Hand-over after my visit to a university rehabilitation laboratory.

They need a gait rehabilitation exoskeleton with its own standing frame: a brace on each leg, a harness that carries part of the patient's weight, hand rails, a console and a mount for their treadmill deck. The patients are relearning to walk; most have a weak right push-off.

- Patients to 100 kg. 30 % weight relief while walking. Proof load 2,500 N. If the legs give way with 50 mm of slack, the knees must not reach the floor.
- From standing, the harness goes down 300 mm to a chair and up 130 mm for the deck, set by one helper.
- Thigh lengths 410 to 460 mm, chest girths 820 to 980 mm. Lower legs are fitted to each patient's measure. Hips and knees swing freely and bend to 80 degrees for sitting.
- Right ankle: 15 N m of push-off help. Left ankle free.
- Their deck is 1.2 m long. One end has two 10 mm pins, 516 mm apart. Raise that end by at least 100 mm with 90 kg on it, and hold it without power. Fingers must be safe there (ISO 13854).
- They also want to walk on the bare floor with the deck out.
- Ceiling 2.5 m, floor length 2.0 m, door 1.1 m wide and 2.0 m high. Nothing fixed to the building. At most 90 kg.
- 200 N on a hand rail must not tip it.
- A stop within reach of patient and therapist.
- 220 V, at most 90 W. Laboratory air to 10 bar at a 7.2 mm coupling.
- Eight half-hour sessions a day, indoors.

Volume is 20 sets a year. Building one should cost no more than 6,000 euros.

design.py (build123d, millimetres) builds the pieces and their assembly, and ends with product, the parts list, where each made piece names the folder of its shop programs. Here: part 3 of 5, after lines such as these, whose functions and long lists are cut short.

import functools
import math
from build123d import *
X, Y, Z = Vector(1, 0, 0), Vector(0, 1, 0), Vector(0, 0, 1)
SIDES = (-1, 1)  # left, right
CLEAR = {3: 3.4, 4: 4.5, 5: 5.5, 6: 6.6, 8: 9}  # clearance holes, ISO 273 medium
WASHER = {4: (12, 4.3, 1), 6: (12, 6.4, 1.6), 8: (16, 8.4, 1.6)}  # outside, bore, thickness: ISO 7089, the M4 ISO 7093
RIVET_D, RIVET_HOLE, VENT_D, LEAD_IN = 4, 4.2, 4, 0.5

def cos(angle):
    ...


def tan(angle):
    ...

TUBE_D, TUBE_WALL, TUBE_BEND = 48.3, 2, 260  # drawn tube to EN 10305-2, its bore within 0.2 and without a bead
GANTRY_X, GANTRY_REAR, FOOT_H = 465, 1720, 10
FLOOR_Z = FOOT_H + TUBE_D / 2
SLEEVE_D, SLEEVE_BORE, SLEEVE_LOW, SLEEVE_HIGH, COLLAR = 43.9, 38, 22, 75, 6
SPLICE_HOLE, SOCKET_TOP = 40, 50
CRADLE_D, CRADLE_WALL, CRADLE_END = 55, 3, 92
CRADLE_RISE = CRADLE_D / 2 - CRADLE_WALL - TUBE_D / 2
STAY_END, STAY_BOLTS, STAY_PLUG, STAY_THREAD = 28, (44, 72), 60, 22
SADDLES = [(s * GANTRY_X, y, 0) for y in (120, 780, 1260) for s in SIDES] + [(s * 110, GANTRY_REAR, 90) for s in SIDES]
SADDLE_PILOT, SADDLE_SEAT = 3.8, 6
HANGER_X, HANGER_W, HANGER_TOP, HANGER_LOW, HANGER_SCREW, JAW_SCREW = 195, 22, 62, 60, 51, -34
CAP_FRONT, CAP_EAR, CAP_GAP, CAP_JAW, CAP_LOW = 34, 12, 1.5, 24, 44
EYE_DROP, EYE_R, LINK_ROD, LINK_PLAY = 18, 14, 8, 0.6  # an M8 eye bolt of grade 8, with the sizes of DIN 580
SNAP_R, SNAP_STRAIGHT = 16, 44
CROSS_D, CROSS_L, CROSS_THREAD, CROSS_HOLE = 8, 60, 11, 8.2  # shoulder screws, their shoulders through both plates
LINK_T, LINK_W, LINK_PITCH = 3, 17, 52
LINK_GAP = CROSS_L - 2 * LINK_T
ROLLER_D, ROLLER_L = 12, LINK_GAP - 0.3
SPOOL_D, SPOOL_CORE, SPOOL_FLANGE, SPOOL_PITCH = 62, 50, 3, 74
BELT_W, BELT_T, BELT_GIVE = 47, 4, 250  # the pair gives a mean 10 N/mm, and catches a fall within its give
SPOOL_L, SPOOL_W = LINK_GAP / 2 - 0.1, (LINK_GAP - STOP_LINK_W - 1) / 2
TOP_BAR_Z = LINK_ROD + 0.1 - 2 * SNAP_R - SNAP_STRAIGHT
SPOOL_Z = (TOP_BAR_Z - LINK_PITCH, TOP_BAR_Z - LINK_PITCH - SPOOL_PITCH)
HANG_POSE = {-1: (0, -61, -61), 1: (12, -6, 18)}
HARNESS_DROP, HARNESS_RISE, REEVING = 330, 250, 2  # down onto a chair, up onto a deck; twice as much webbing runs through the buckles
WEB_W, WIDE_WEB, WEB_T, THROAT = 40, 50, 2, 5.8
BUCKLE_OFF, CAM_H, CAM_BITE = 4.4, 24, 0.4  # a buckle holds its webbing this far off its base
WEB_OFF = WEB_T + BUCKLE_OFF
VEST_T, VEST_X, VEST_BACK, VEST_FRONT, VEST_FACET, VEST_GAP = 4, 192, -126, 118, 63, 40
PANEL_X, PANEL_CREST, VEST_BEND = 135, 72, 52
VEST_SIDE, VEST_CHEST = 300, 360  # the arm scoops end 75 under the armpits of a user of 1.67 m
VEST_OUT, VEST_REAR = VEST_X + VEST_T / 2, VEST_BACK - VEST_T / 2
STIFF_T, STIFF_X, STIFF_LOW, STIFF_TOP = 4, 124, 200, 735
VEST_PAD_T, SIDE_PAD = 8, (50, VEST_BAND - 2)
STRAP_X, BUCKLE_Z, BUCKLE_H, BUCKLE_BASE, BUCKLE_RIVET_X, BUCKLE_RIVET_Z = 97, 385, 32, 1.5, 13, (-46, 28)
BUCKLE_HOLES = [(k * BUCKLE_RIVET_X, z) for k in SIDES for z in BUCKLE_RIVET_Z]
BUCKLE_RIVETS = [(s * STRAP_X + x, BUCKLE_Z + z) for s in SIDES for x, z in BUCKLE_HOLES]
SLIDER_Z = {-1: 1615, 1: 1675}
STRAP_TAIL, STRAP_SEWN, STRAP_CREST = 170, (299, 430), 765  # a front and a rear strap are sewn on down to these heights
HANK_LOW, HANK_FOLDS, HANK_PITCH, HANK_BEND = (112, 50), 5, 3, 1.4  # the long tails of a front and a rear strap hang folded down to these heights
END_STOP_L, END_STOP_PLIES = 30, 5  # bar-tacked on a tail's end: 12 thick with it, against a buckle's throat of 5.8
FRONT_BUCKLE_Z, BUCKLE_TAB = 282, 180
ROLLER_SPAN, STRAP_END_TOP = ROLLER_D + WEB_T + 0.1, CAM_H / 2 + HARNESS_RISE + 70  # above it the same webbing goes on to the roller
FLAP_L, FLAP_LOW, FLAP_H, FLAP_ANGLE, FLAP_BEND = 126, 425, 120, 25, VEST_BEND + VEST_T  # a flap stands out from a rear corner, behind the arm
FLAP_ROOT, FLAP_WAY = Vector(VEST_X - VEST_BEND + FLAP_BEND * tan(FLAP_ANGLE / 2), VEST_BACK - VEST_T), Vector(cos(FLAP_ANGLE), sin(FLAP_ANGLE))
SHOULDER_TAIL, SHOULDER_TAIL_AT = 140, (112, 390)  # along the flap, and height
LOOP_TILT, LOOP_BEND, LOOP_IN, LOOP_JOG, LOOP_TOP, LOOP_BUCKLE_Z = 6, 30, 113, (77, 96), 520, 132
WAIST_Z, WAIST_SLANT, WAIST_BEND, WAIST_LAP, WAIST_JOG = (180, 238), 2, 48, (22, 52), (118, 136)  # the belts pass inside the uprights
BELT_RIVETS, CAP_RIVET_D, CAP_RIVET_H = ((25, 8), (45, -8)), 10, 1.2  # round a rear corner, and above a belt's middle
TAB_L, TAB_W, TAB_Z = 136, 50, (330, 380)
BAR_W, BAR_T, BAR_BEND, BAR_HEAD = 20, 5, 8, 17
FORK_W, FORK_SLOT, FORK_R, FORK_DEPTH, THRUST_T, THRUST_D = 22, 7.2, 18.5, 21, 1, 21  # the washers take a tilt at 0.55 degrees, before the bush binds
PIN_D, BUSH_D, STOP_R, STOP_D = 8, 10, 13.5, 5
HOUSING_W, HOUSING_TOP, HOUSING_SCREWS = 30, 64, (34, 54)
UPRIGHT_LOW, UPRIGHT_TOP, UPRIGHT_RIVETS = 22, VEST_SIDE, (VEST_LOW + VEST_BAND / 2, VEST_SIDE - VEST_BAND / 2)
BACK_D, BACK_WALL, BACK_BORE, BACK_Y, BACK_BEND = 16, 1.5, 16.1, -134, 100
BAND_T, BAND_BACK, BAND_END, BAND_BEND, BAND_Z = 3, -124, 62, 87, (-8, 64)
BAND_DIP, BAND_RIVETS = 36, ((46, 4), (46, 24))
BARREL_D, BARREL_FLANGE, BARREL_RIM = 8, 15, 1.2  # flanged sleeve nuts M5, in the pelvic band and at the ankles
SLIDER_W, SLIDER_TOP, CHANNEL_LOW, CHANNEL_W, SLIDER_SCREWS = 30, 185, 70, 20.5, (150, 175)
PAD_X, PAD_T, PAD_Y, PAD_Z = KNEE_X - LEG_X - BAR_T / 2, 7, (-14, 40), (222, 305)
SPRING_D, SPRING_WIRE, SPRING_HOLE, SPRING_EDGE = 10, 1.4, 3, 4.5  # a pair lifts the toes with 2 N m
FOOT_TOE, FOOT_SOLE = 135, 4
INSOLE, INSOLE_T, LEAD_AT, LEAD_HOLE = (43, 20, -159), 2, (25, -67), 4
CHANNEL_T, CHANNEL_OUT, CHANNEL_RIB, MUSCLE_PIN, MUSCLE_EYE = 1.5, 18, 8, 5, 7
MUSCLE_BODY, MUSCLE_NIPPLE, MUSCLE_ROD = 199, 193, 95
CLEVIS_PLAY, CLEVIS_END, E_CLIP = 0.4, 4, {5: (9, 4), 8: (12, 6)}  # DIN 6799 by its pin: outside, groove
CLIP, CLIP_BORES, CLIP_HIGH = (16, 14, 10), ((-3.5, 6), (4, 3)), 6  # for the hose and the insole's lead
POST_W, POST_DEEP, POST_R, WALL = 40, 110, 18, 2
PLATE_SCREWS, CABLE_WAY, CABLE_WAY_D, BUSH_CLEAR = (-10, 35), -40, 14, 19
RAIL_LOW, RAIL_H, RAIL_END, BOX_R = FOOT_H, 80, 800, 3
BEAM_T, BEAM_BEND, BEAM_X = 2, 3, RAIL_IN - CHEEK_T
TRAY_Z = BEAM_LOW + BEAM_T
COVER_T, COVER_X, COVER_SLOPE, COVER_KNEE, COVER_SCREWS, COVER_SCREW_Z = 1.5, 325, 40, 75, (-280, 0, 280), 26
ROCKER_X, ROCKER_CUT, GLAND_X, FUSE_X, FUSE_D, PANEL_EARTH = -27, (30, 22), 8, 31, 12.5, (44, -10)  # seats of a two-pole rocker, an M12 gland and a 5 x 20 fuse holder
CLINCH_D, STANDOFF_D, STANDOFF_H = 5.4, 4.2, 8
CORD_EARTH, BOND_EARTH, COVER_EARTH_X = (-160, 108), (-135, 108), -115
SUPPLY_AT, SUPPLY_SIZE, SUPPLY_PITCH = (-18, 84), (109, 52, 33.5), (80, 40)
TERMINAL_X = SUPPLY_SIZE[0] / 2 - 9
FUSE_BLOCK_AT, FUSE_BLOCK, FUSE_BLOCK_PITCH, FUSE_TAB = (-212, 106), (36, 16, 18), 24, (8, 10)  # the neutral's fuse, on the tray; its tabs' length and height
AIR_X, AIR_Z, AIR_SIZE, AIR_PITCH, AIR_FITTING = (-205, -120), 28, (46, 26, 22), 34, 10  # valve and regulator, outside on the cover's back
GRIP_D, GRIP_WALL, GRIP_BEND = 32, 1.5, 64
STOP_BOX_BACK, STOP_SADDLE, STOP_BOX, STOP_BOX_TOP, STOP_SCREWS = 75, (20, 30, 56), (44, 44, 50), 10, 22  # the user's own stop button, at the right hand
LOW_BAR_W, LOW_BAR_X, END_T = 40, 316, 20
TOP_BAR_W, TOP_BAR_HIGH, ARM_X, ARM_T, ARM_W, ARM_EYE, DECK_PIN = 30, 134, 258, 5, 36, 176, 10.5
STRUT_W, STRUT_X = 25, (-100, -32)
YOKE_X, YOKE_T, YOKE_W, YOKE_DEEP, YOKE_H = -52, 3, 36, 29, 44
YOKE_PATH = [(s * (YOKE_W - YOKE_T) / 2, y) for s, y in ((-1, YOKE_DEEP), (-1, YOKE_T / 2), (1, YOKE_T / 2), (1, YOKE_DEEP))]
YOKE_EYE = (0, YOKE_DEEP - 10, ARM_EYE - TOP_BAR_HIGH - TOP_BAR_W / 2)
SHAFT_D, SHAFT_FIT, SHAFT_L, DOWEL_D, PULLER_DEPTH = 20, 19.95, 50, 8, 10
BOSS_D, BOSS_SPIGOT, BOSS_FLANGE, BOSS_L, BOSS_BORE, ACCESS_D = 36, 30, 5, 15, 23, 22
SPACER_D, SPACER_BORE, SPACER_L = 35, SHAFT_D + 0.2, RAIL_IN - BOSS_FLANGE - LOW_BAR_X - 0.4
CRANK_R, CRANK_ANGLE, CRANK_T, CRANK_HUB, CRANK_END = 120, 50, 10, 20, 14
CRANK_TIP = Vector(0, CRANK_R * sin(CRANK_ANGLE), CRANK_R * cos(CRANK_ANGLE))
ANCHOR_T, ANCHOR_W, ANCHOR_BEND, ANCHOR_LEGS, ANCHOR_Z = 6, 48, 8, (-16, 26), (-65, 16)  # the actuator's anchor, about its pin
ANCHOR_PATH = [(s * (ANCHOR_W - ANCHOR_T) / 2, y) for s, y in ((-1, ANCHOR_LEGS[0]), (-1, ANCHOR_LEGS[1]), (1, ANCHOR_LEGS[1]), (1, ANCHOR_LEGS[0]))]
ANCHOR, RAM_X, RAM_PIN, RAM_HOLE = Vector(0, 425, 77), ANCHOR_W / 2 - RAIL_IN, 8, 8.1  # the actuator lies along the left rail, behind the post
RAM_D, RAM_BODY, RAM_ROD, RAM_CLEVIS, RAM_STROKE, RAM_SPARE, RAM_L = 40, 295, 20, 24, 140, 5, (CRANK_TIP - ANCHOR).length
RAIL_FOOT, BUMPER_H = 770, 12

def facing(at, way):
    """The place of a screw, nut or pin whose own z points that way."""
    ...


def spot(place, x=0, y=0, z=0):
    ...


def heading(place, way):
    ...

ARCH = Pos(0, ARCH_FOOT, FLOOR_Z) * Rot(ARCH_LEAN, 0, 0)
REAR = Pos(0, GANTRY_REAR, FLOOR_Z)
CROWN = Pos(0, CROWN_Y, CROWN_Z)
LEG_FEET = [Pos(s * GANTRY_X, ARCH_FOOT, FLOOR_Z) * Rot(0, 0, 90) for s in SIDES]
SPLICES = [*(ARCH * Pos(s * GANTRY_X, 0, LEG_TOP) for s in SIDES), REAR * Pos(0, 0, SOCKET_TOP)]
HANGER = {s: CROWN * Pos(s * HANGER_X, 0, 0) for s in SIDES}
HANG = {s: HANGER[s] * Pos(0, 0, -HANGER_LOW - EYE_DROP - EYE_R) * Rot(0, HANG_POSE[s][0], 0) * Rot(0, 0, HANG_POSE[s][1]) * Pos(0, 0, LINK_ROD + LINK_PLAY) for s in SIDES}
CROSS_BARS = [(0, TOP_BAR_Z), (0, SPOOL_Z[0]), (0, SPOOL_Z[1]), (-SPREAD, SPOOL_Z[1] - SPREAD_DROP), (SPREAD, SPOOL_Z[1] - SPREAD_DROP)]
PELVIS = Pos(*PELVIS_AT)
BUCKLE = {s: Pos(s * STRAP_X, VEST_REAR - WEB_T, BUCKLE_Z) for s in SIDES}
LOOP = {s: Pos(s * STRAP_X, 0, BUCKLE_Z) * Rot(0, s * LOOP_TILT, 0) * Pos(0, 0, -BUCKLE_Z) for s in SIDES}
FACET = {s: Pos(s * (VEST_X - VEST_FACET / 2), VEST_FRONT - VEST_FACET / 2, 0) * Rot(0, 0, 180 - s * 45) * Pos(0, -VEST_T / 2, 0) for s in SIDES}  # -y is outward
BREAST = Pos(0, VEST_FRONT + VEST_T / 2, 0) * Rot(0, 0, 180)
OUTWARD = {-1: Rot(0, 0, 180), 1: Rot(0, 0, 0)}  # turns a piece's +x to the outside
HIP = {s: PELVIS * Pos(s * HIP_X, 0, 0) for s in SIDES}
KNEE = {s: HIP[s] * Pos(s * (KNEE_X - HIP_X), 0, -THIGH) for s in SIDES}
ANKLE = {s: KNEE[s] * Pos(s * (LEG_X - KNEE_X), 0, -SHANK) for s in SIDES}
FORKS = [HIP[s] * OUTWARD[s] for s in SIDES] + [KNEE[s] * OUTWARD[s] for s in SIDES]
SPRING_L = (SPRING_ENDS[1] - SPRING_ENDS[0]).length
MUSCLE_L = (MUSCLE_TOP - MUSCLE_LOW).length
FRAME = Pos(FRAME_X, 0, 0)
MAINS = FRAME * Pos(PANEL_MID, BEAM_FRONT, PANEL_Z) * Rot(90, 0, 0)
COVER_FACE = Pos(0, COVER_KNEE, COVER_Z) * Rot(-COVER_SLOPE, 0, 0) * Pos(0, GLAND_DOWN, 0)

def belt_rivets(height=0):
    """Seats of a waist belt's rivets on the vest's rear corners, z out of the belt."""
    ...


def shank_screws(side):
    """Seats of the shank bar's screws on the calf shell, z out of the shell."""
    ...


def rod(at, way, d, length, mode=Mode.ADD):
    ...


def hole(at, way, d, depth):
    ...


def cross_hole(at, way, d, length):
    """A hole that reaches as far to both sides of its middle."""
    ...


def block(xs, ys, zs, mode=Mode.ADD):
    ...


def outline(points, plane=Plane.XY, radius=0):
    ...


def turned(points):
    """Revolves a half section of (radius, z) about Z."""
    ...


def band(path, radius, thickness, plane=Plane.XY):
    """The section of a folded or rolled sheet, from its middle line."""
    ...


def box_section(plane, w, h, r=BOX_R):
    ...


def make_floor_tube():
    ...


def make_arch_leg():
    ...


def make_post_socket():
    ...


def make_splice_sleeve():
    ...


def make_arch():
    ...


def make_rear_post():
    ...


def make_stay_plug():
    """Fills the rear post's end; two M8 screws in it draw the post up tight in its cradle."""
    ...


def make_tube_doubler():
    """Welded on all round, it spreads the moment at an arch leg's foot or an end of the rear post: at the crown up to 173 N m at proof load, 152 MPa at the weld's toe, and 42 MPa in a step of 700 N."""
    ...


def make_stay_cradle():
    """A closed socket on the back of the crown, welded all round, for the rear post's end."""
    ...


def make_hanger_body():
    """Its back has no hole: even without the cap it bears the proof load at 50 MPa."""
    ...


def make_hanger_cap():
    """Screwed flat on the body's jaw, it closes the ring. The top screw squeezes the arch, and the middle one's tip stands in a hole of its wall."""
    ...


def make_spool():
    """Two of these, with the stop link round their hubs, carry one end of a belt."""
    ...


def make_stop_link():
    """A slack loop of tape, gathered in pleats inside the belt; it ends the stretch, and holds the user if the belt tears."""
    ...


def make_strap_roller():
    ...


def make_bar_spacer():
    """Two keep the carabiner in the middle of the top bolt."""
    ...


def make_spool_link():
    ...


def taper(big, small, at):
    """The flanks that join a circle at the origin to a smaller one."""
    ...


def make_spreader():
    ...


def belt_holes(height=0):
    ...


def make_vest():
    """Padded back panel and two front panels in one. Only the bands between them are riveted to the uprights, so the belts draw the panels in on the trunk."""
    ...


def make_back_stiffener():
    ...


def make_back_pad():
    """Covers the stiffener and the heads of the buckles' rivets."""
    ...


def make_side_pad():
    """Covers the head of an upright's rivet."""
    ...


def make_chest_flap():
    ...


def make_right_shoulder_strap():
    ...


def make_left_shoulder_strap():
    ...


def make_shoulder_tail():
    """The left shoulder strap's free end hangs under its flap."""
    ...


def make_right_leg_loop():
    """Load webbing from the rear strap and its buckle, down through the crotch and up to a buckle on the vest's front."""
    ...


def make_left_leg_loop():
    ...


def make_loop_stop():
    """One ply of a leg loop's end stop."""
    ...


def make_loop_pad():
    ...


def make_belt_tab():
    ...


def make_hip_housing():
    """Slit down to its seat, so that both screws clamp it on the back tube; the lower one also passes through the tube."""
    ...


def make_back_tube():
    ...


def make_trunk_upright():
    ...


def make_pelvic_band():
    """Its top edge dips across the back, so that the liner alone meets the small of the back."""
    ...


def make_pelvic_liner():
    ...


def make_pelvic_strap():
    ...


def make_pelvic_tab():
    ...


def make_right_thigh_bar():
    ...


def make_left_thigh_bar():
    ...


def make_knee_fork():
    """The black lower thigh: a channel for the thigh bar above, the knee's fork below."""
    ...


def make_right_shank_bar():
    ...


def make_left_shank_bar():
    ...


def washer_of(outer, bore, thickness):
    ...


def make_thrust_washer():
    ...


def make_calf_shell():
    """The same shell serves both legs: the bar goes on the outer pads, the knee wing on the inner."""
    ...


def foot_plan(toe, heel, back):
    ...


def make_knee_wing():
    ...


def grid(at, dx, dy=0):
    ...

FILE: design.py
def make_upper_bar():
    with BuildPart() as piece:
        extrude(box_section(Plane.YZ, TOP_BAR_W, TOP_BAR_W), ARM_X - ARM_T / 2, both=True)
        for x in STRUT_X:
            hole((x, 0, 0), -Z, VENT_D, TOP_BAR_W)
    return piece.part


STRUT_Z = (LOW_BAR_W / 2, TOP_BAR_HIGH - TOP_BAR_W / 2)


def make_lift_strut():
    with BuildPart() as piece:
        extrude(box_section(Plane.XY.offset(STRUT_Z[0]), STRUT_W, STRUT_W), STRUT_Z[1] - STRUT_Z[0])
    return piece.part


def make_lift_arm():
    """Its eye takes the pin of the deck's front end."""
    with BuildPart() as piece:
        with BuildSketch(Plane.YZ):
            with Locations((0, (LOW_BAR_W / 2 + ARM_EYE) / 2)):
                Rectangle(ARM_W, ARM_EYE - LOW_BAR_W / 2)
            with Locations((0, ARM_EYE)):
                Circle(ARM_W / 2)
                Circle(DECK_PIN / 2, mode=Mode.SUBTRACT)
        extrude(amount=ARM_T / 2, both=True)
    return piece.part


def make_lift_yoke():
    with BuildPart() as piece:
        extrude(band(YOKE_PATH, 1.5 * YOKE_T, YOKE_T), YOKE_H, dir=Z)
        fillet(piece.edges().filter_by(Axis.X).group_by(Axis.Y)[-1].group_by(Axis.Z)[-1], 10)
        cross_hole(YOKE_EYE, X, CLEAR[8], 2 * YOKE_W)
    return piece.part


def make_pivot_shaft():
    with BuildPart() as piece:
        rod((0, 0, 0), Z, SHAFT_FIT, SHAFT_L)
        chamfer(piece.edges().filter_by(GeomType.CIRCLE), 1)
        cross_hole((0, 0, END_T / 2), Y, DOWEL_D, 2 * SHAFT_D)
        hole((0, 0, SHAFT_L), -Z, 6, PULLER_DEPTH)  # M6, to draw the shaft out
    return piece.part


def make_pivot_spacer():
    return washer_of(SPACER_D, SPACER_BORE, SPACER_L)


def make_crank():
    """Welded on the lower bar's solid left end."""
    hub = Vector(0, 0, LOW_BAR_W / 2 + CRANK_HUB)
    with BuildPart() as piece:
        with BuildSketch(Plane(hub, x_dir=Y, z_dir=X)):
            taper(CRANK_HUB - BOX_R, CRANK_END, (CRANK_TIP.Y, CRANK_TIP.Z - hub.Z))
            Rectangle(LOW_BAR_W - 2 * BOX_R, CRANK_HUB, align=(Align.CENTER, Align.MAX))
        extrude(amount=CRANK_T / 2, both=True)
        cross_hole(CRANK_TIP, X, RAM_HOLE, CRANK_T)
    return piece.part


def make_anchor_fork():
    """Welded on the left rail's inner wall, for the actuator's rear eye."""
    with BuildPart() as piece:
        extrude(band(ANCHOR_PATH, ANCHOR_BEND + ANCHOR_T / 2, ANCHOR_T, Plane.XY.offset(ANCHOR_Z[0])), ANCHOR_Z[1] - ANCHOR_Z[0], dir=Z)
        fillet(piece.edges().filter_by(Axis.X).group_by(Axis.Y)[0], 10)
        cross_hole((0, 0, 0), X, RAM_HOLE, 2 * ANCHOR_W)
    return piece.part


# ---- Standard and bought parts
BUTTON_HEAD = {3: (5.7, 1.65), 4: (7.6, 2.2), 5: (9.5, 2.75), 6: (10.5, 3.3), 8: (14, 4.4)}
CAP_HEAD = {5: 8.5, 6: 10, 8: 13}
NUT = {4: (7, 3.2), 6: (10, 7)}
SOCKET = {3: 2, 4: 2.5, 5: 3, 6: 4, 8: 5}


def key_socket(top, across, depth):
    with BuildSketch(Plane.XY.offset(top)) as sketch:
        RegularPolygon(across / 2, 6, major_radius=False)
    extrude(sketch.sketch, -depth, mode=Mode.SUBTRACT)


def hexagon(across, low, high):
    with BuildSketch(Plane.XY.offset(low)) as sketch:
        RegularPolygon(across / 2, 6, major_radius=False)
    extrude(sketch.sketch, high - low)


@functools.cache
def make_button_screw(d, length):
    head, high = BUTTON_HEAD[d]
    with BuildPart() as piece:
        turned([(0, -length), (d / 2, -length), (d / 2, 0), (head / 2, 0), (head / 2, high / 5), (head / 2.6, high * 0.7), (head / 4, high), (0, high)])
        key_socket(high, SOCKET[d], high / 2)
    return piece.part


@functools.cache
def make_cap_screw(d, length):
    with BuildPart() as piece:
        rod((0, 0, 0), -Z, d, length)
        rod((0, 0, 0), Z, CAP_HEAD[d], d)
        key_socket(d, SOCKET[d] + 1, d / 2)
    return piece.part


@functools.cache
def make_tapping_screw(d, length):
    with BuildPart() as piece:
        turned([(0, -length), (d / 2, 0.8 * d - length), (d / 2, 0), (0.95 * d, 0), (0.95 * d, 0.45 * d), (0.6 * d, 0.8 * d), (0, 0.8 * d)])
    return piece.part


@functools.cache
def make_shoulder_screw(d, shoulder, thread, length):
    with BuildPart() as piece:
        turned([(0, -shoulder - length), (thread / 2, -shoulder - length), (thread / 2, -shoulder), (d / 2 - 0.02, -shoulder), (d / 2 - 0.02, 0), (d - 1, 0), (d - 1, 2.5), (d - 1.5, 3), (0, 3)])
        key_socket(3, d / 2, 2.5)
    return piece.part


@functools.cache
def make_nut(d):
    with BuildPart() as piece:
        hexagon(NUT[d][0], 0, NUT[d][1])
        hole((0, 0, 0), Z, d, NUT[d][1])
    return piece.part


def make_washer(d):
    return washer_of(*WASHER[d])


@functools.cache
def make_rivet(grip):
    with BuildPart() as piece:
        head = [(RIVET_D / 2, 0), (3.5, 0), (2.6, 1.6), (0, 2.4)]
        turned([*head, *((r, -grip - z) for r, z in head[::-1])])
    return piece.part


@functools.cache
def make_cap_rivet(grip):
    """Both its caps are flat and smooth, so it needs no pad."""
    with BuildPart() as piece:
        cap = [(RIVET_D / 2, 0), (CAP_RIVET_D / 2, 0), (CAP_RIVET_D / 2 - 1, CAP_RIVET_H), (0, CAP_RIVET_H)]
        turned([*cap, *((r, -grip - z) for r, z in cap[::-1])])
    return piece.part


@functools.cache
def make_pin(d, length):
    with BuildPart() as piece:
        rod((0, 0, 0), Z, d, length)
        chamfer(piece.edges().filter_by(GeomType.CIRCLE), d / 10)
    return piece.part


@functools.cache
def make_insert(d, length, outer=None):
    with BuildPart() as piece:
        rod((0, 0, 0), -Z, outer or d + 1, length)
        hole((0, 0, 0), -Z, d, length)
    return piece.part


@functools.cache
def make_sleeve_nut(length):
    with BuildPart() as piece:
        turned([(2.5, BARREL_RIM), (BARREL_FLANGE / 2, BARREL_RIM), (BARREL_FLANGE / 2, 0), (BARREL_D / 2, 0), (BARREL_D / 2, -length), (2.5, -length)])
    return piece.part


@functools.cache
def make_flange_screw():
    with BuildPart() as piece:
        add(make_button_screw(5, 10))
        rod((0, 0, 0), Z, 11.8, 1)
    return piece.part


@functools.cache
def make_toe_spring():
    """Coils and hooks of a tension spring, from the wire in its lower hook."""
    r, length = (SPRING_D - SPRING_WIRE) / 2, SPRING_L
    with BuildPart() as piece:
        rod((0, 0, 2 * r - 1), Z, SPRING_D, length - 4 * r + 2)
        hole((0, 0, 0), Z, SPRING_D - 2 * SPRING_WIRE, length)
        for z, way in ((r, 1), (length - r, -1)):
            with BuildLine(Plane.XZ):
                Line((r, z + way * r), (r, z))
                ThreePointArc((r, z), (0, z - way * r), (-r, z))
            with BuildSketch(Plane((r, 0, z))):
                Circle(SPRING_WIRE / 2 - 0.02)
            sweep()
    return piece.part


def make_insole():
    with BuildPart() as piece:
        with BuildSketch():
            with Locations((0, FOOT_TOE)):
                add(foot_plan(*INSOLE))
        extrude(amount=INSOLE_T)
    return piece.part


@functools.cache
def make_hose_clip():
    with BuildPart() as piece:
        Box(*CLIP, align=(Align.CENTER, Align.CENTER, Align.MIN))
        fillet(piece.edges().filter_by(Axis.Y).group_by(Axis.Z)[-1], 2)
        for x, d in CLIP_BORES:
            cross_hole((x, 0, CLIP_HIGH), Y, d, CLIP[1])
            block((x - 0.35 * d, x + 0.35 * d), (-CLIP[1], CLIP[1]), (CLIP_HIGH, CLIP[2]), Mode.SUBTRACT)
    return piece.part


def make_bush(shaft, seat, length):
    """A wrapped bush to ISO 3547, as it sits in an H7 seat."""
    return washer_of(seat, shaft + 0.02, length)


def make_earth_tag():
    return washer_of(8, 4.3, 0.8)


def make_standoff():
    return washer_of(STANDOFF_D, 3, STANDOFF_H)


def make_clinch_nut():
    with BuildPart() as piece:
        turned([(2, -0.9), (CLINCH_D / 2, -0.9), (CLINCH_D / 2, 0), (3.95, 0), (3.95, 2), (2, 2)])
    return piece.part


def make_clevis_pin(d, grip):
    r, neck, groove, end = d / 2 - 0.02, E_CLIP[d][1] / 2, -grip - CLEVIS_PLAY, -grip - CLEVIS_END
    with BuildPart() as piece:
        turned([(0, 1.5), (d / 2 + 1.5, 1.5), (d / 2 + 1.5, 0), (r, 0), (r, groove), (neck, groove), (neck, groove - 0.75), (r, groove - 0.75), (r, end), (0, end)])
    return piece.part


def make_e_clip(d):
    outside, groove = E_CLIP[d]
    with BuildPart() as piece:
        add(washer_of(outside, groove, 0.7))
        block((groove / 4, outside), (-0.42 * groove, 0.42 * groove), (0, 0.7), Mode.SUBTRACT)
    return piece.part


@functools.cache
def make_saddle_foot():
    with BuildPart() as piece:
        with BuildSketch():
            RectangleRounded(30, 44, 5)
        extrude(amount=FLOOR_Z - TUBE_D / 2 + 5)
        cross_hole((0, 0, FLOOR_Z), Y, TUBE_D, 50)
        hole((0, 0, 0), Z, 11, SADDLE_SEAT)
        hole((0, 0, 0), Z, 5, FLOOR_Z)
    return piece.part


def make_rubber_foot():
    with BuildPart() as piece:
        turned([(0, 0), (15, 0), (12.6, -RAIL_LOW), (0, -RAIL_LOW)])
    return piece.part


def make_eye_bolt():
    with BuildPart() as piece:
        with Locations(Location((0, 0, -EYE_DROP), (0, 90, 0))):
            Torus(EYE_R, LINK_ROD / 2)
        turned([(0, 13), (4, 13), (4, 0), (10, 0), (10, -3), (6, -6), (0, -6)])
        block((-20, 20), (-20, 20), (0, 1), Mode.SUBTRACT)
        rod((0, 0, 0), Z, 8, 1)
    return piece.part


def make_carabiner():
    top, low = -SNAP_R, -SNAP_R - SNAP_STRAIGHT
    with BuildPart() as piece:
        with BuildLine(Plane.XZ):
            ThreePointArc((-SNAP_R, top), (0, 0), (SNAP_R, top))
            Line((SNAP_R, top), (SNAP_R, low))
            ThreePointArc((SNAP_R, low), (0, low - SNAP_R), (-SNAP_R, low))
        with BuildSketch(Plane((-SNAP_R, 0, top))):
            Circle(LINK_ROD / 2)
        sweep()
    return piece.part


def make_carabiner_gate():
    with BuildPart() as piece:
        rod((-SNAP_R, 0, -SNAP_R), -Z, 11, SNAP_STRAIGHT)
        chamfer(piece.edges().filter_by(GeomType.CIRCLE), 1.5)
    return piece.part


def make_elastic_belt():
    with BuildPart() as piece:
        with BuildSketch(Plane.XZ):
            SlotCenterToCenter(SPOOL_PITCH, SPOOL_CORE + 2 * BELT_T, rotation=90)
            SlotCenterToCenter(SPOOL_PITCH, SPOOL_CORE, rotation=90, mode=Mode.SUBTRACT)
        extrude(amount=BELT_W / 2, both=True)
    return piece.part


def web_plane(at, across, along):
    along = Vector(along).normalized()
    return Plane(at, x_dir=Vector(across) - along * along.dot(Vector(across)), z_dir=along)


def webbing(a, b, first, last):
    """Both plies of a strap, which bend and twist from one section to the next; first and last are the distances between their middles."""
    line = Edge.make_spline([a.origin, b.origin], [a.z_dir * 0.3, b.z_dir * 0.3], scale=False)
    for side in SIDES:
        sections = []
        for k in range(9):
            f = k / 8
            twist = 1 - (1 - f) ** 3
            plane = web_plane(line @ f, a.x_dir * (1 - twist) + b.x_dir * twist, line % f)
            sections.append(plane * Pos(0, side * (first + (last - first) * f) / 2, 0) * Wire.make_rect(WEB_W, WEB_T))
        add(Solid.make_loft(sections))


def ply(plane, off, length):
    with BuildSketch(plane) as sketch:
        with Locations((0, off)):
            Rectangle(WEB_W, WEB_T)
    extrude(sketch.sketch, length)


def strap_bar(side, rear):
    """The place of the spreader's roller that a rear or a front strap runs over."""
    x, z = CROSS_BARS[3 if (side > 0) == rear else 4]
    return HANG[side] * Pos(x, 0, z)


def over_roller(bar, toward):
    """A strap's half turn over a roller, about the roller's middle; gives the section that leaves it."""
    axis = heading(bar, Y)
    plane = web_plane((0, 0, 0), axis, toward - axis * axis.dot(toward))
    with BuildSketch(Plane((0, 0, 0), x_dir=plane.z_dir, z_dir=axis)) as sketch:
        Circle((ROLLER_SPAN + WEB_T) / 2)
        Circle((ROLLER_SPAN - WEB_T) / 2, mode=Mode.SUBTRACT)
        Rectangle(2 * ROLLER_SPAN, 2 * ROLLER_SPAN, align=(Align.MIN, Align.CENTER), mode=Mode.SUBTRACT)
    extrude(sketch.sketch, WEB_W / 2, both=True)
    return plane


def make_rear_strap(side):
    """Sewn to the leg loop's top, it runs up the back panel, over the spreader's roller and back down."""
    bar = strap_bar(side, True)
    crest = web_plane(spot(PELVIS, side * STRAP_X, VEST_REAR - WEB_OFF / 2 - WEB_T, STRAP_CREST) - bar.position, X, -Z)
    with BuildPart() as piece:
        webbing(over_roller(bar, crest.origin), crest, ROLLER_SPAN, BUCKLE_OFF)
        ply(crest, -BUCKLE_OFF / 2, STRAP_CREST - STRAP_SEWN[1])
        ply(crest, BUCKLE_OFF / 2, STRAP_CREST - BUCKLE_Z - STRAP_END_TOP)
    return piece.part


def strap_tail(low, top):
    """A load strap from above its buckle to its end stop, about the buckle. The tail is as long as the way down to a chair needs; hook-and-loop dots hold its folds."""
    middle = -BUCKLE_OFF - WEB_T / 2
    fold = (REEVING * HARNESS_DROP + low + BUCKLE_H / 2 + END_STOP_L) / HANK_FOLDS - HANK_PITCH + (4 - math.pi) * HANK_BEND
    zs = [top, *[low, low + fold] * (HANK_FOLDS // 2 + 1)]
    path = [(middle - k * HANK_PITCH, z) for k in range(HANK_FOLDS + 1) for z in zs[k:k + 2]]
    y, z = path[-1]
    with BuildPart() as tail:
        extrude(band(path, HANK_BEND, WEB_T, Plane.YZ), WEB_W / 2, both=True)
        block((-WEB_W / 2, WEB_W / 2), (y, y - (END_STOP_PLIES + 0.5) * WEB_T), (z - END_STOP_L, z))
    return tail.part


@functools.cache
def make_strap_end():
    """A rear strap's free end."""
    return strap_tail(HANK_LOW[1] - BUCKLE_Z, STRAP_END_TOP)


def slider_plane(side):
    top, low = strap_bar(side, False).position, facet_plane(side).origin + Z * 60
    return web_plane(top + (low - top) * ((top.Z - SLIDER_Z[side]) / (top.Z - low.Z)), X, low - top)


def facet_plane(side):
    """Where a front strap comes onto the vest."""
    return web_plane(spot(PELVIS * FACET[side], 0, -WEB_OFF / 2, VEST_CHEST + 6), (1, -side, 0), -Z)


def make_front_strap(side):
    """Sewn down the vest, it runs up over the spreader's roller and back down through its buckle; the slider keeps the plies together."""
    bar, close = strap_bar(side, False), WEB_T + 0.2
    slider, facet = (Plane(p.origin - bar.position, p.x_dir, p.z_dir) for p in (slider_plane(side), facet_plane(side)))
    with BuildPart() as piece:
        webbing(over_roller(bar, slider.origin), slider.offset(-22), ROLLER_SPAN, close)
        for k in SIDES:
            ply(slider.offset(-22), k * close / 2, 44)
        webbing(slider.offset(22), facet, close, BUCKLE_OFF)
        ply(facet, BUCKLE_OFF / 2, VEST_CHEST + 6 - STRAP_SEWN[0])
        with Locations(Pos(-bar.position) * PELVIS * FACET[side] * Pos(0, 0, FRONT_BUCKLE_Z)):
            add(strap_tail(HANK_LOW[0] - FRONT_BUCKLE_Z, VEST_CHEST + 6 - FRONT_BUCKLE_Z))
    return piece.part

def make_waist_belt():
    """Fast at the back only, it slides over the front panels and shuts the vest's open sides and front on the trunk."""
    front, rear, hug = VEST_FRONT + VEST_T / 2 + 1.5 * WEB_T, VEST_REAR - WEB_T / 2, VEST_BEND + (VEST_T + WEB_T) / 2
    facet, corner = VEST_X + VEST_FRONT - VEST_FACET + (VEST_T / 2 + 1.5 * WEB_T) / cos(45), VEST_X - VEST_BEND + hug * tan(45 + WAIST_SLANT / 2)
    side = rear + (facet - corner - rear) / (1 - tan(WAIST_SLANT))
    half, bends = [(facet - front, front), (facet - side, side), (corner, rear), (WAIST_JOG[1], rear), (WAIST_JOG[0], rear - WEB_T)], [WAIST_BEND, WAIST_BEND, hug, WAIST_BEND, WAIST_BEND]
    path = [(WAIST_LAP[0], front), *((-x, y) for x, y in half), *half[::-1], (WAIST_LAP[1], front), (WAIST_LAP[0] + 2, front + BUCKLE_OFF), (-STRAP_TAIL, front + BUCKLE_OFF)]
    with BuildPart() as piece:
        extrude(band(path, [*bends, *bends, WAIST_BEND, WAIST_BEND], WEB_T), WIDE_WEB / 2, both=True)
        belt_holes()
    return piece.part


def make_strap_slider():
    with BuildPart() as piece:
        with BuildSketch(Plane.XZ):
            RectangleRounded(WEB_W + 14, 40, 7)
            with GridLocations(0, 17, 1, 2):
                RectangleRounded(WEB_W + 1, 10, 2, mode=Mode.SUBTRACT)
        extrude(amount=4, both=True)
        Box(WEB_W + 1, 2 * WEB_T + 0.2, 50, mode=Mode.SUBTRACT)
    return piece.part


def buckle_frame(width, seat):
    """Even with its cam open, a buckle lets no end stop through; seat is the thickness of what it stands on."""
    half, out = BUCKLE_H / 2, BUCKLE_OFF + THROAT - 0.2
    block((-width / 2 - 4, width / 2 + 4), (-seat, -out - 2.5), (-half, half))
    block((-width / 2 - 0.2, width / 2 + 0.2), (0.2 - BUCKLE_OFF, -out), (-half, half), Mode.SUBTRACT)
    block((-width / 2 + 4, width / 2 - 4), (-out, -out - 2.5), (-CAM_H / 2, CAM_H / 2), Mode.SUBTRACT)


def buckle_cam(width):
    half, out = CAM_H / 2, BUCKLE_OFF + WEB_T
    side = [(CAM_BITE - out, -4), (CAM_BITE - out, 4), (-out - 0.5, half), (-out - 8, half), (-out - 7, -half), (-out - 0.5, -half)]
    extrude(outline(side, Plane.YZ), width / 2 - 4, both=True)


def make_cam_buckle():
    with BuildPart() as piece:
        with BuildSketch(Plane.XZ):
            with Locations((0, sum(BUCKLE_RIVET_Z) / 2)):
                RectangleRounded(WEB_W + 10, BUCKLE_RIVET_Z[1] - BUCKLE_RIVET_Z[0] + 16, 5)
            with Locations(BUCKLE_HOLES):
                Circle(RIVET_D / 2, mode=Mode.SUBTRACT)
        extrude(amount=BUCKLE_BASE)
        buckle_frame(WEB_W, BUCKLE_BASE)
    return piece.part


def make_buckle_cam():
    with BuildPart() as piece:
        buckle_cam(WEB_W)
    return piece.part


@functools.cache
def make_sewn_buckle(width):
    with BuildPart() as piece:
        buckle_frame(width, WEB_T)
        buckle_cam(width)
    return piece.part


@functools.cache
def make_buckle_tab(width):
    """The webbing on which a buckle is sewn to the vest."""
    with BuildPart() as piece:
        block((-width / 2, width / 2), (0, -WEB_T), (BUCKLE_H / 2 - BUCKLE_TAB, BUCKLE_H / 2))
    return piece.part


def muscle_eye(z):
    rod((-CHANNEL_OUT / 2 + CHANNEL_T + 1.7, 0, z), X, 2 * MUSCLE_EYE - 2, CHANNEL_OUT - 2 * CHANNEL_T - 3.4)
    rod((-CHANNEL_OUT / 2 + CHANNEL_T + 0.2, 0, z), X, 9, CHANNEL_OUT - 2 * CHANNEL_T - 0.4)
    cross_hole((0, 0, z), X, MUSCLE_PIN, CHANNEL_OUT)


def make_air_muscle():
    with BuildPart() as piece:
        with BuildSketch(Plane.XZ):
            with BuildLine():
                belly = Spline((8, -18), (8.5, -60), (10, -95), (15, -135), (13, -168), (8, 10 - MUSCLE_BODY))
                Polyline(belly @ 1, (8, -MUSCLE_BODY), (4.05, -MUSCLE_BODY), (4.05, -110), (0, -110), (0, 0), (4, 0), (4, -10), (8, -12), belly @ 0)
            make_face()
        revolve(axis=Axis.Z)
        muscle_eye(0)
        rod((6, 0, -MUSCLE_NIPPLE), X, 7, 12)  # hose nipple
    return piece.part


def make_muscle_end():
    with BuildPart() as piece:
        rod((0, 0, -MUSCLE_L), Z, 8, MUSCLE_ROD)
        muscle_eye(-MUSCLE_L)
    return piece.part


def make_actuator():
    bore, tang = RAM_ROD / 2 + 0.05, ANCHOR_W / 2 - ANCHOR_T - 0.3
    with BuildPart() as piece:
        turned([(0, 22), (RAM_D / 2 - 2, 22), (RAM_D / 2, 24), (RAM_D / 2, RAM_BODY - 4), (14, RAM_BODY), (bore, RAM_BODY), (bore, RAM_BODY - RAM_STROKE - 46), (0, RAM_BODY - RAM_STROKE - 46)])
        block((-tang, tang), (-11, 11), (0, 22))
        rod((-tang, 0, 0), X, 22, 2 * tang)
        cross_hole((0, 0, 0), X, RAM_HOLE, 2 * RAM_D)
    return piece.part


def make_actuator_rod():
    with BuildPart() as piece:
        rod((0, 0, RAM_L - 30), -Z, RAM_ROD, RAM_L - RAM_BODY + RAM_STROKE + 10)
        block((-RAM_CLEVIS / 2, RAM_CLEVIS / 2), (-RAM_ROD / 2, RAM_ROD / 2), (RAM_L - 30, RAM_L))
        rod((-RAM_CLEVIS / 2, 0, RAM_L), X, RAM_ROD, RAM_CLEVIS)
        block((-CRANK_T / 2 - 0.5, CRANK_T / 2 + 0.5), (-RAM_ROD, RAM_ROD), (RAM_L - 22, RAM_L + RAM_ROD), Mode.SUBTRACT)
        cross_hole((0, 0, RAM_L), X, RAM_HOLE, RAM_CLEVIS)
    return piece.part


def make_bumper():
    with BuildPart() as piece:
        rod((0, 0, 0), Z, 38, BUMPER_H)
        fillet(piece.edges().sort_by(Axis.Z)[-1], 6)
        rod((0, 0, 0), -Z, 8, 14)
    return piece.part


def make_rail_plug():
    with BuildPart() as piece:
        with BuildSketch(Plane.XZ):
            RectangleRounded(POST_W, RAIL_H, BOX_R)
        extrude(amount=-3)
        extrude(box_section(Plane.XZ, POST_W - 2 * WALL, RAIL_H - 2 * WALL), 14)
    return piece.part


def make_tube_plug():
    bore = BACK_D / 2 - BACK_WALL
    with BuildPart() as piece:
        turned([(0, 3), (bore - 1, 3), (BACK_D / 2, 1), (BACK_D / 2, 0), (bore, 0), (bore, -2), (bore + 0.3, -2), (bore + 0.3, -7), (bore - 1, -9), (0, -9)])
    return piece.part


def snap_sleeve(d, wall):
    """Half section of a flanged sleeve whose barb catches behind a wall."""
    r = d / 2
    return [(r + 1, 1.5), (r + 2, 0), (r, 0), (r, -wall), (r + 0.4, -wall), (r - 0.4, -wall - 4), (r - 1, -wall - 4)]


def make_hole_plug():
    with BuildPart() as piece:
        turned([(0, 1.5), *snap_sleeve(ACCESS_D, WALL), (ACCESS_D / 2 - 1, 0), (0, 0)])
    return piece.part


def make_cable_bush(wall):
    with BuildPart() as piece:
        turned([(CABLE_WAY_D / 2 - 1, 1.5), *snap_sleeve(CABLE_WAY_D, wall)])
    return piece.part


def make_mains_switch():
    w, h = ROCKER_CUT
    with BuildPart() as piece:
        block((-w / 2, w / 2), (-h / 2, h / 2), (-22, 0))
        block((-w / 2 - 1.5, w / 2 + 1.5), (-h / 2 - 1.5, h / 2 + 1.5), (0, 2))
        extrude(outline([(-12, 2), (12, 2), (12, 7), (0, 4), (-12, 3)], Plane.XZ), 9, both=True)
        for s in SIDES:
            extrude(outline([(s * w / 2, -COVER_T), (s * (w / 2 + 0.5), -COVER_T), (s * w / 2, -9)], Plane.XZ), 4, both=True)  # snap barbs
        for x, y in grid((0, 0), 12, 11):
            block((x - 0.4, x + 0.4), (y - 3, y + 3), (-30, -22))
    return piece.part


def make_fuse_holder():
    with BuildPart() as piece:
        turned([(0, 9), (5, 9), (6, 3), (7.5, 3), (7.5, 0), (6, 0), (6, -12), (5, -12), (5, -28), (0, -28)])
    return piece.part


def make_fuse_block():
    with BuildPart() as piece:
        with BuildSketch():
            RectangleRounded(*FUSE_BLOCK[:2], 2)
        extrude(amount=FUSE_BLOCK[2])
        with Locations((0, 0, FUSE_TAB[1])):
            Box(FUSE_BLOCK[0] + 2 * FUSE_TAB[0], 9, 5)  # shrouded 6.3 mm tabs
        for x, y in grid((0, 0), FUSE_BLOCK_PITCH):
            hole((x, y, 0), Z, 3, 7)
    return piece.part


def make_gland():
    with BuildPart() as piece:
        turned([(0, -8), (6, -8), (6, 5.5), (8.3, 5.5), (8.3, 16), (6, 22), (0, 22)])
        hexagon(15, 0, 3.5)
        hole((0, 0, -8), Z, 7, 30)
    return piece.part


def make_mains_plug():
    with BuildPart() as piece:
        turned([(0, 0), (5, 0), (7, 18), (16, 26), (18, 34), (18, 52), (0, 52)])
        for s in SIDES:
            rod((s * 9.5, 0, 52), Z, 4.8, 19)  # CEE 7/4 pins
    return piece.part


def make_air_plug():
    with BuildPart() as piece:
        turned([(3, 0), (7, 0), (7, 20), (6, 20), (6, 28), (4.7, 30), (4.7, 32), (6, 33), (6, 35), (5, 36), (5, 41), (3, 41)])  # the 7.2 mm quick coupling's nipple
    return piece.part


def make_panel_nut():
    with BuildPart() as piece:
        hexagon(15, 0, 3)
        hole((0, 0, 0), Z, 12, 3)
    return piece.part


def make_power_supply():
    with BuildPart() as piece:
        with BuildSketch():
            RectangleRounded(*SUPPLY_SIZE[:2], 2)
        extrude(amount=SUPPLY_SIZE[2])
        for x, y in grid((0, 0), *SUPPLY_PITCH):
            hole((x, y, 0), Z, 3, 7)
        for s in SIDES:
            block((s * TERMINAL_X, s * SUPPLY_SIZE[0]), (-20, 20), (18, SUPPLY_SIZE[2]), Mode.SUBTRACT)  # terminals
    return piece.part


def air_unit():
    """A block on two studs, with a push-in fitting for 6 mm hose at each end."""
    with BuildSketch() as sketch:
        RectangleRounded(*AIR_SIZE[:2], 2)
    extrude(sketch.sketch, AIR_SIZE[2])
    for s in SIDES:
        rod((s * AIR_SIZE[0] / 2, 0, AIR_SIZE[2] / 2), X * s, 11, AIR_FITTING)
        hole((s * AIR_PITCH / 2, 0, 0), Z, CLEAR[4], AIR_SIZE[2])


def make_air_valve():
    with BuildPart() as piece:
        air_unit()
        block((-16, 16), (-AIR_SIZE[1] / 2 - 14, -AIR_SIZE[1] / 2), (1, 17))  # coil
        rod((0, 0, AIR_SIZE[2]), Z, 10, 8)  # exhaust silencer
    return piece.part


def make_air_regulator():
    with BuildPart() as piece:
        air_unit()
        rod((0, -AIR_SIZE[1] / 2, 10), -Y, 18, 14)  # sealed bonnet
    return piece.part


def stop_saddle(side):
    deep, wide, high = STOP_SADDLE
    block((side, side * deep), (-wide / 2, wide / 2), (-high / 2, high / 2))
    cross_hole((0, 0, 0), Y, GRIP_D, wide)
    for k in SIDES:
        hole((0, 0, k * STOP_SCREWS), X * side, 4 if side > 0 else CLEAR[4], 14 if side > 0 else deep)


def make_stop_box():
    middle = STOP_SADDLE[0] + STOP_BOX[0] / 2
    with BuildPart() as piece:
        with BuildSketch(Plane((middle, 0, STOP_BOX_TOP))):
            RectangleRounded(*STOP_BOX[:2], 4)
        extrude(amount=-STOP_BOX[2])
        stop_saddle(1)
    return piece.part


def make_stop_knob():
    with BuildPart() as piece:
        turned([(0, 26), (10, 25), (15, 21), (15, 16), (8, 14), (8, 6), (14, 5), (14, 0), (0, 0)])
    return piece.part


def make_stop_clamp():
    with BuildPart() as piece:
        stop_saddle(-1)
    return piece.part


def make_key_switch():
    with BuildPart() as piece:
        block((-3, 3), (-3, 3), (0, 3.5))
        turned([(0, 3.5), (1.75, 3.5), (1.75, 8), (4.5, 8), (4.5, 14), (3.5, 15), (0, 15)])
    return piece.part


def make_stop_button():
    with BuildPart() as piece:
        turned([(0, 26), (10, 25), (15, 21), (15, 16), (8, 14), (8, 6), (14, 5), (14, 0), (11, 0), (11, -14), (10, -14), (10, -38), (0, -38)])
    return piece.part


def make_stop_button_nut():
    return washer_of(29, 22, 5)


FLIP = Rot(180, 0, 0)
UPRIGHT = Rot(90, 0, 0)  # stands a flat piece in the xz plane, its z toward -y
LEGS = [ANKLE[s] for s in SIDES]
BACKING = WASHER[4][2]  # under each rivet's head that bears on cloth
UNDER_COVER = FRAME * COVER_FACE * Pos(0, 0, -COVER_T / 2)
EARTHS = [*((FRAME * Pos(*at, TRAY_Z), BEAM_T) for at in (CORD_EARTH, BOND_EARTH)), (MAINS * Pos(*PANEL_EARTH, 0) * FLIP, COVER_T), (UNDER_COVER * Pos(COVER_EARTH_X, 0, 0) * FLIP, COVER_T)]

if __name__ == "__main__":
    assembly = Compound(children=[
        Pos(0, 0, FLOOR_Z) * make_floor_tube(),  # Floor tube-1
        *[ARCH * Pos(s * GANTRY_X, 0, 0) * make_arch_leg() for s in SIDES],  # Arch leg
        REAR * make_post_socket(),  # Post socket-1
        *[at * make_splice_sleeve() for at in SPLICES],  # Splice sleeve
        ARCH * make_arch(),  # Arch-1
        *[at * Pos(0, 0, -CRADLE_RISE) * make_tube_doubler() for at in (REAR, CROWN * Rot(-90, 0, 0), *LEG_FEET)],  # Tube doubler
        CROWN * Pos(0, 0, -CRADLE_RISE) * make_stay_cradle(),  # Stay cradle-1
        REAR * make_rear_post(),  # Rear post-1
        CROWN * Location(Plane((0, STAY_END, (TUBE_D - SLEEVE_D) / 2 - TUBE_WALL), x_dir=Z, z_dir=Y)) * make_stay_plug(),  # Stay plug-1
        *[at * facing((0, k * TUBE_D / 2, COLLAR + SPLICE_HOLE), Y * k) * make_washer(6) for at in SPLICES for k in SIDES],  # Gantry washer
        *[at * facing((0, -TUBE_D / 2 - WASHER[6][2], COLLAR + SPLICE_HOLE), -Y) * make_cap_screw(6, 60) for at in SPLICES],  # Gantry bolt
        *[CROWN * facing((0, y, CRADLE_D / 2 - CRADLE_RISE), Z) * make_button_screw(8, 25) for y in STAY_BOLTS],  # Stay bolt
        *[at * facing((0, TUBE_D / 2 + WASHER[6][2], COLLAR + SPLICE_HOLE), Y) * make_nut(6) for at in SPLICES],  # Gantry nut
        *[Pos(x, y, 0) * Rot(0, 0, turn) * make_saddle_foot() for x, y, turn in SADDLES],  # Saddle foot
        *[Pos(x, y, SADDLE_SEAT) * FLIP * make_tapping_screw(4.8, 16) for x, y, _ in SADDLES],  # Saddle screw

        *[HANGER[s] * make_hanger_body() for s in SIDES],  # Hanger body
        *[HANGER[s] * make_hanger_cap() for s in SIDES],  # Hanger cap
        *[HANGER[s] * facing((0, -y, z), -Y) * make_cap_screw(6, 25) for s in SIDES for y, z in ((CAP_JAW, JAW_SCREW), (CAP_EAR, HANGER_SCREW))],  # Hanger screw
        *[HANGER[s] * facing((0, -CAP_FRONT, 0), -Y) * make_cap_screw(6, 16) for s in SIDES],  # Hanger bolt
        *[HANGER[s] * Pos(0, 0, -HANGER_LOW) * Rot(0, 0, HANG_POSE[s][2]) * make_eye_bolt() for s in SIDES],  # Eye bolt
        *[HANG[s] * make_carabiner() for s in SIDES],  # Carabiner
        *[HANG[s] * make_carabiner_gate() for s in SIDES],  # Carabiner gate
        *[HANG[s] * facing((x, -CROSS_L / 2, z), -Y) * make_shoulder_screw(CROSS_D, CROSS_L, 6, CROSS_THREAD) for s in SIDES for x, z in CROSS_BARS],  # Cross bolt
        *[HANG[s] * facing((x, CROSS_L / 2, z), Y) * make_washer(6) for s in SIDES for x, z in CROSS_BARS],  # Cross washer
        *[HANG[s] * facing((x, CROSS_L / 2 + WASHER[6][2], z), Y) * make_nut(6) for s in SIDES for x, z in CROSS_BARS],  # Cross nut
        *[HANG[s] * facing((0, k * LINK_GAP / 2, TOP_BAR_Z), Y * -k) * make_bar_spacer() for s in SIDES for k in SIDES],  # Bar spacer
        *[HANG[s] * facing((0, k * SPOOL_L, z), Y * -k) * make_spool() for s in SIDES for k in SIDES for z in SPOOL_Z],  # Spool
        *[HANG[s] * Pos(0, 0, sum(SPOOL_Z) / 2) * UPRIGHT * make_stop_link() for s in SIDES],  # Stop link
        *[HANG[s] * Pos(0, 0, sum(SPOOL_Z) / 2) * make_elastic_belt() for s in SIDES],  # Elastic belt
        *[HANG[s] * Pos(0, k * (CROSS_L - LINK_T) / 2, TOP_BAR_Z - LINK_PITCH / 2) * UPRIGHT * make_spool_link() for s in SIDES for k in SIDES],  # Spool link
        *[HANG[s] * Pos(0, k * (CROSS_L - LINK_T) / 2, SPOOL_Z[1]) * UPRIGHT * make_spreader() for s in SIDES for k in SIDES],  # Spreader
        *[HANG[s] * facing((x, -ROLLER_L / 2, z), Y) * make_strap_roller() for s in SIDES for x, z in CROSS_BARS[3:]],  # Strap roller
        Pos(strap_bar(-1, True).position) * make_rear_strap(-1),  # Left rear strap-1
        Pos(strap_bar(1, True).position) * make_rear_strap(1),  # Right rear strap-1
        *[PELVIS * BUCKLE[s] * make_strap_end() for s in SIDES],  # Strap end
        Pos(strap_bar(-1, False).position) * make_front_strap(-1),  # Left front strap-1
        Pos(strap_bar(1, False).position) * make_front_strap(1),  # Right front strap-1
        *[Location(slider_plane(s)) * make_strap_slider() for s in SIDES],  # Strap slider

        PELVIS * make_vest(),  # Vest-1
        PELVIS * Pos(0, VEST_REAR + VEST_T, 0) * make_back_stiffener(),  # Back stiffener-1
        PELVIS * Pos(0, VEST_REAR + VEST_T + STIFF_T, 0) * make_back_pad(),  # Back pad-1
        *[PELVIS * Pos(s * (VEST_OUT - VEST_T - VEST_PAD_T / 2), 0, z) * make_side_pad() for s in SIDES for z in UPRIGHT_RIVETS],  # Side pad
        *[PELVIS * Pos(0, 0, FLAP_LOW + FLAP_H / 2) * Rot(0, 90 - s * 90, 0) * make_chest_flap() for s in SIDES],  # Chest flap
        PELVIS * make_left_shoulder_strap(),  # Left shoulder strap-1
        PELVIS * make_right_shoulder_strap(),  # Right shoulder strap-1
        PELVIS * Pos(-FLAP_ROOT.X, FLAP_ROOT.Y, SHOULDER_TAIL_AT[1]) * Rot(0, 0, -FLAP_ANGLE) * Pos(-SHOULDER_TAIL_AT[0], -VEST_T / 2, 0) * UPRIGHT * make_shoulder_tail(),  # Shoulder tail-1
        PELVIS * LOOP[-1] * make_left_leg_loop(),  # Left leg loop-1
        PELVIS * LOOP[1] * make_right_leg_loop(),  # Right leg loop-1
        *[PELVIS * LOOP[s] * make_loop_pad() for s in SIDES],  # Loop pad
        *[PELVIS * LOOP[s] * BREAST * Pos(0, -WEB_OFF - k * WEB_T, LOOP_BUCKLE_Z + STRAP_TAIL - END_STOP_L / 2) * UPRIGHT * make_loop_stop() for s in SIDES for k in range(END_STOP_PLIES)],  # Loop stop
        *[PELVIS * LOOP[s] * BREAST * Pos(0, 0, LOOP_BUCKLE_Z) * make_sewn_buckle(WIDE_WEB) for s in SIDES],  # Leg buckle
        *[PELVIS * LOOP[s] * BREAST * Pos(0, 0, LOOP_BUCKLE_Z) * Rot(0, 180, 0) * make_buckle_tab(WIDE_WEB) for s in SIDES],  # Leg tab
        *[PELVIS * FACET[s] * Pos(0, 0, FRONT_BUCKLE_Z) * make_sewn_buckle(WEB_W) for s in SIDES],  # Front buckle
        *[PELVIS * FACET[s] * Pos(0, 0, FRONT_BUCKLE_Z) * make_buckle_tab(WEB_W) for s in SIDES],  # Front tab
        *[PELVIS * Pos(0, 0, z) * make_waist_belt() for z in WAIST_Z],  # Waist belt
        *[PELVIS * seat * make_cap_rivet(VEST_T + WEB_T) for z in WAIST_Z for seat in belt_rivets(z)],  # Belt rivet
        *[PELVIS * BREAST * Pos(0, -WEB_T, z) * Rot(0, 90, 0) * make_sewn_buckle(WIDE_WEB) for z in WAIST_Z],  # Waist buckle
        *[PELVIS * Pos(0, y, z) * UPRIGHT * make_belt_tab() for y, z in zip((VEST_FRONT + VEST_T / 2 + WEB_T, VEST_REAR), TAB_Z)],  # Belt tab
        *[PELVIS * BUCKLE[s] * make_cam_buckle() for s in SIDES],  # Cam buckle
        *[PELVIS * BUCKLE[s] * make_buckle_cam() for s in SIDES],  # Buckle cam
        *[PELVIS * facing((x, VEST_REAR - WEB_T - BUCKLE_BASE, z), -Y) * make_rivet(BUCKLE_BASE + WEB_T + VEST_T + STIFF_T) for x, z in BUCKLE_RIVETS],  # Buckle rivet
        *[PELVIS * Pos(s * (VEST_OUT + BAR_T / 2), 0, 0) * make_trunk_upright() for s in SIDES],  # Trunk upright
        *[PELVIS * facing((s * (VEST_OUT - VEST_T), 0, z), X * -s) * make_washer(4) for s in SIDES for z in UPRIGHT_RIVETS],  # Upright washer
        *[PELVIS * facing((s * (VEST_OUT + BAR_T), 0, z), X * s) * make_rivet(BAR_T + VEST_T + BACKING) for s in SIDES for z in UPRIGHT_RIVETS],  # Upright rivet
        *[at * make_hip_housing() for at in FORKS[:2]],  # Hip housing
        PELVIS * Pos(0, 0, HOUSING_SCREWS[0]) * make_back_tube(),  # Back tube-1
        *[HIP[s] * facing((0, HOUSING_W / 2, HOUSING_SCREWS[0]), Y) * make_tube_plug() for s in SIDES],  # Tube plug
        PELVIS * make_pelvic_band(),  # Pelvic band-1
        PELVIS * make_pelvic_liner(),  # Pelvic liner-1
        PELVIS * make_pelvic_strap(),  # Pelvic strap-1
        PELVIS * make_pelvic_tab(),  # Pelvic tab-1
        *[PELVIS * facing((s * (VEST_OUT + WEB_T), y, z), X * s) * make_washer(4) for s in SIDES for y, z in BAND_RIVETS],  # Band washer
        *[PELVIS * facing((s * (VEST_OUT + WEB_T + BACKING), y, z), X * s) * make_rivet(BACKING + WEB_T + BAND_T) for s in SIDES for y, z in BAND_RIVETS],  # Band rivet
        *[at * facing((FORK_W / 2, 0, z), X) * make_button_screw(5, 30) for at in FORKS[:2] for z in HOUSING_SCREWS],  # Housing screw
        *[at * facing((-FORK_W / 2 - BAR_T - BAND_T, 0, z), -X) * make_sleeve_nut(BAND_T) for at in FORKS[:2] for z in HOUSING_SCREWS],  # Housing nut

        *[at * facing((15 - FORK_SLOT / 2, 0, 0), X) * make_shoulder_screw(PIN_D, 15, 6, 7) for at in FORKS],  # Hinge screw
        *[at * facing((-BAR_T / 2, 0, 0), X) * make_bush(PIN_D, BUSH_D, BAR_T) for at in FORKS],  # Hinge bush
        *[at * facing((k * BAR_T / 2, 0, 0), X * k) * make_thrust_washer() for at in FORKS for k in SIDES],  # Thrust washer
        *[at * facing((-10, 0, STOP_R), X) * make_pin(STOP_D, 20) for at in FORKS],  # Stop pin
        HIP[-1] * make_left_thigh_bar(),  # Left thigh bar-1
        HIP[1] * make_right_thigh_bar(),  # Right thigh bar-1
        *[at * make_knee_fork() for at in FORKS[2:]],  # Knee fork
        *[at * facing((FORK_W / 2, 0, z), X) * make_button_screw(5, 16) for at in FORKS[2:] for z in SLIDER_SCREWS],  # Thigh screw
        KNEE[-1] * make_left_shank_bar(),  # Left shank bar-1
        KNEE[1] * make_right_shank_bar(),  # Right shank bar-1
        *[at * make_calf_shell() for at in LEGS],  # Calf shell
        *[ANKLE[s] * seat * make_insert(5, 6) for s in SIDES for seat in shank_screws(s) + shank_screws(-s)[:2]],  # Shell insert
        *[ANKLE[s] * seat * Pos(0, 0, BAR_T) * make_button_screw(5, 10) for s in SIDES for seat in shank_screws(s)],  # Shank screw
        *[ANKLE[s] * OUTWARD[-s] * Pos(PAD_X, 0, 0) * make_knee_wing() for s in SIDES],  # Knee wing
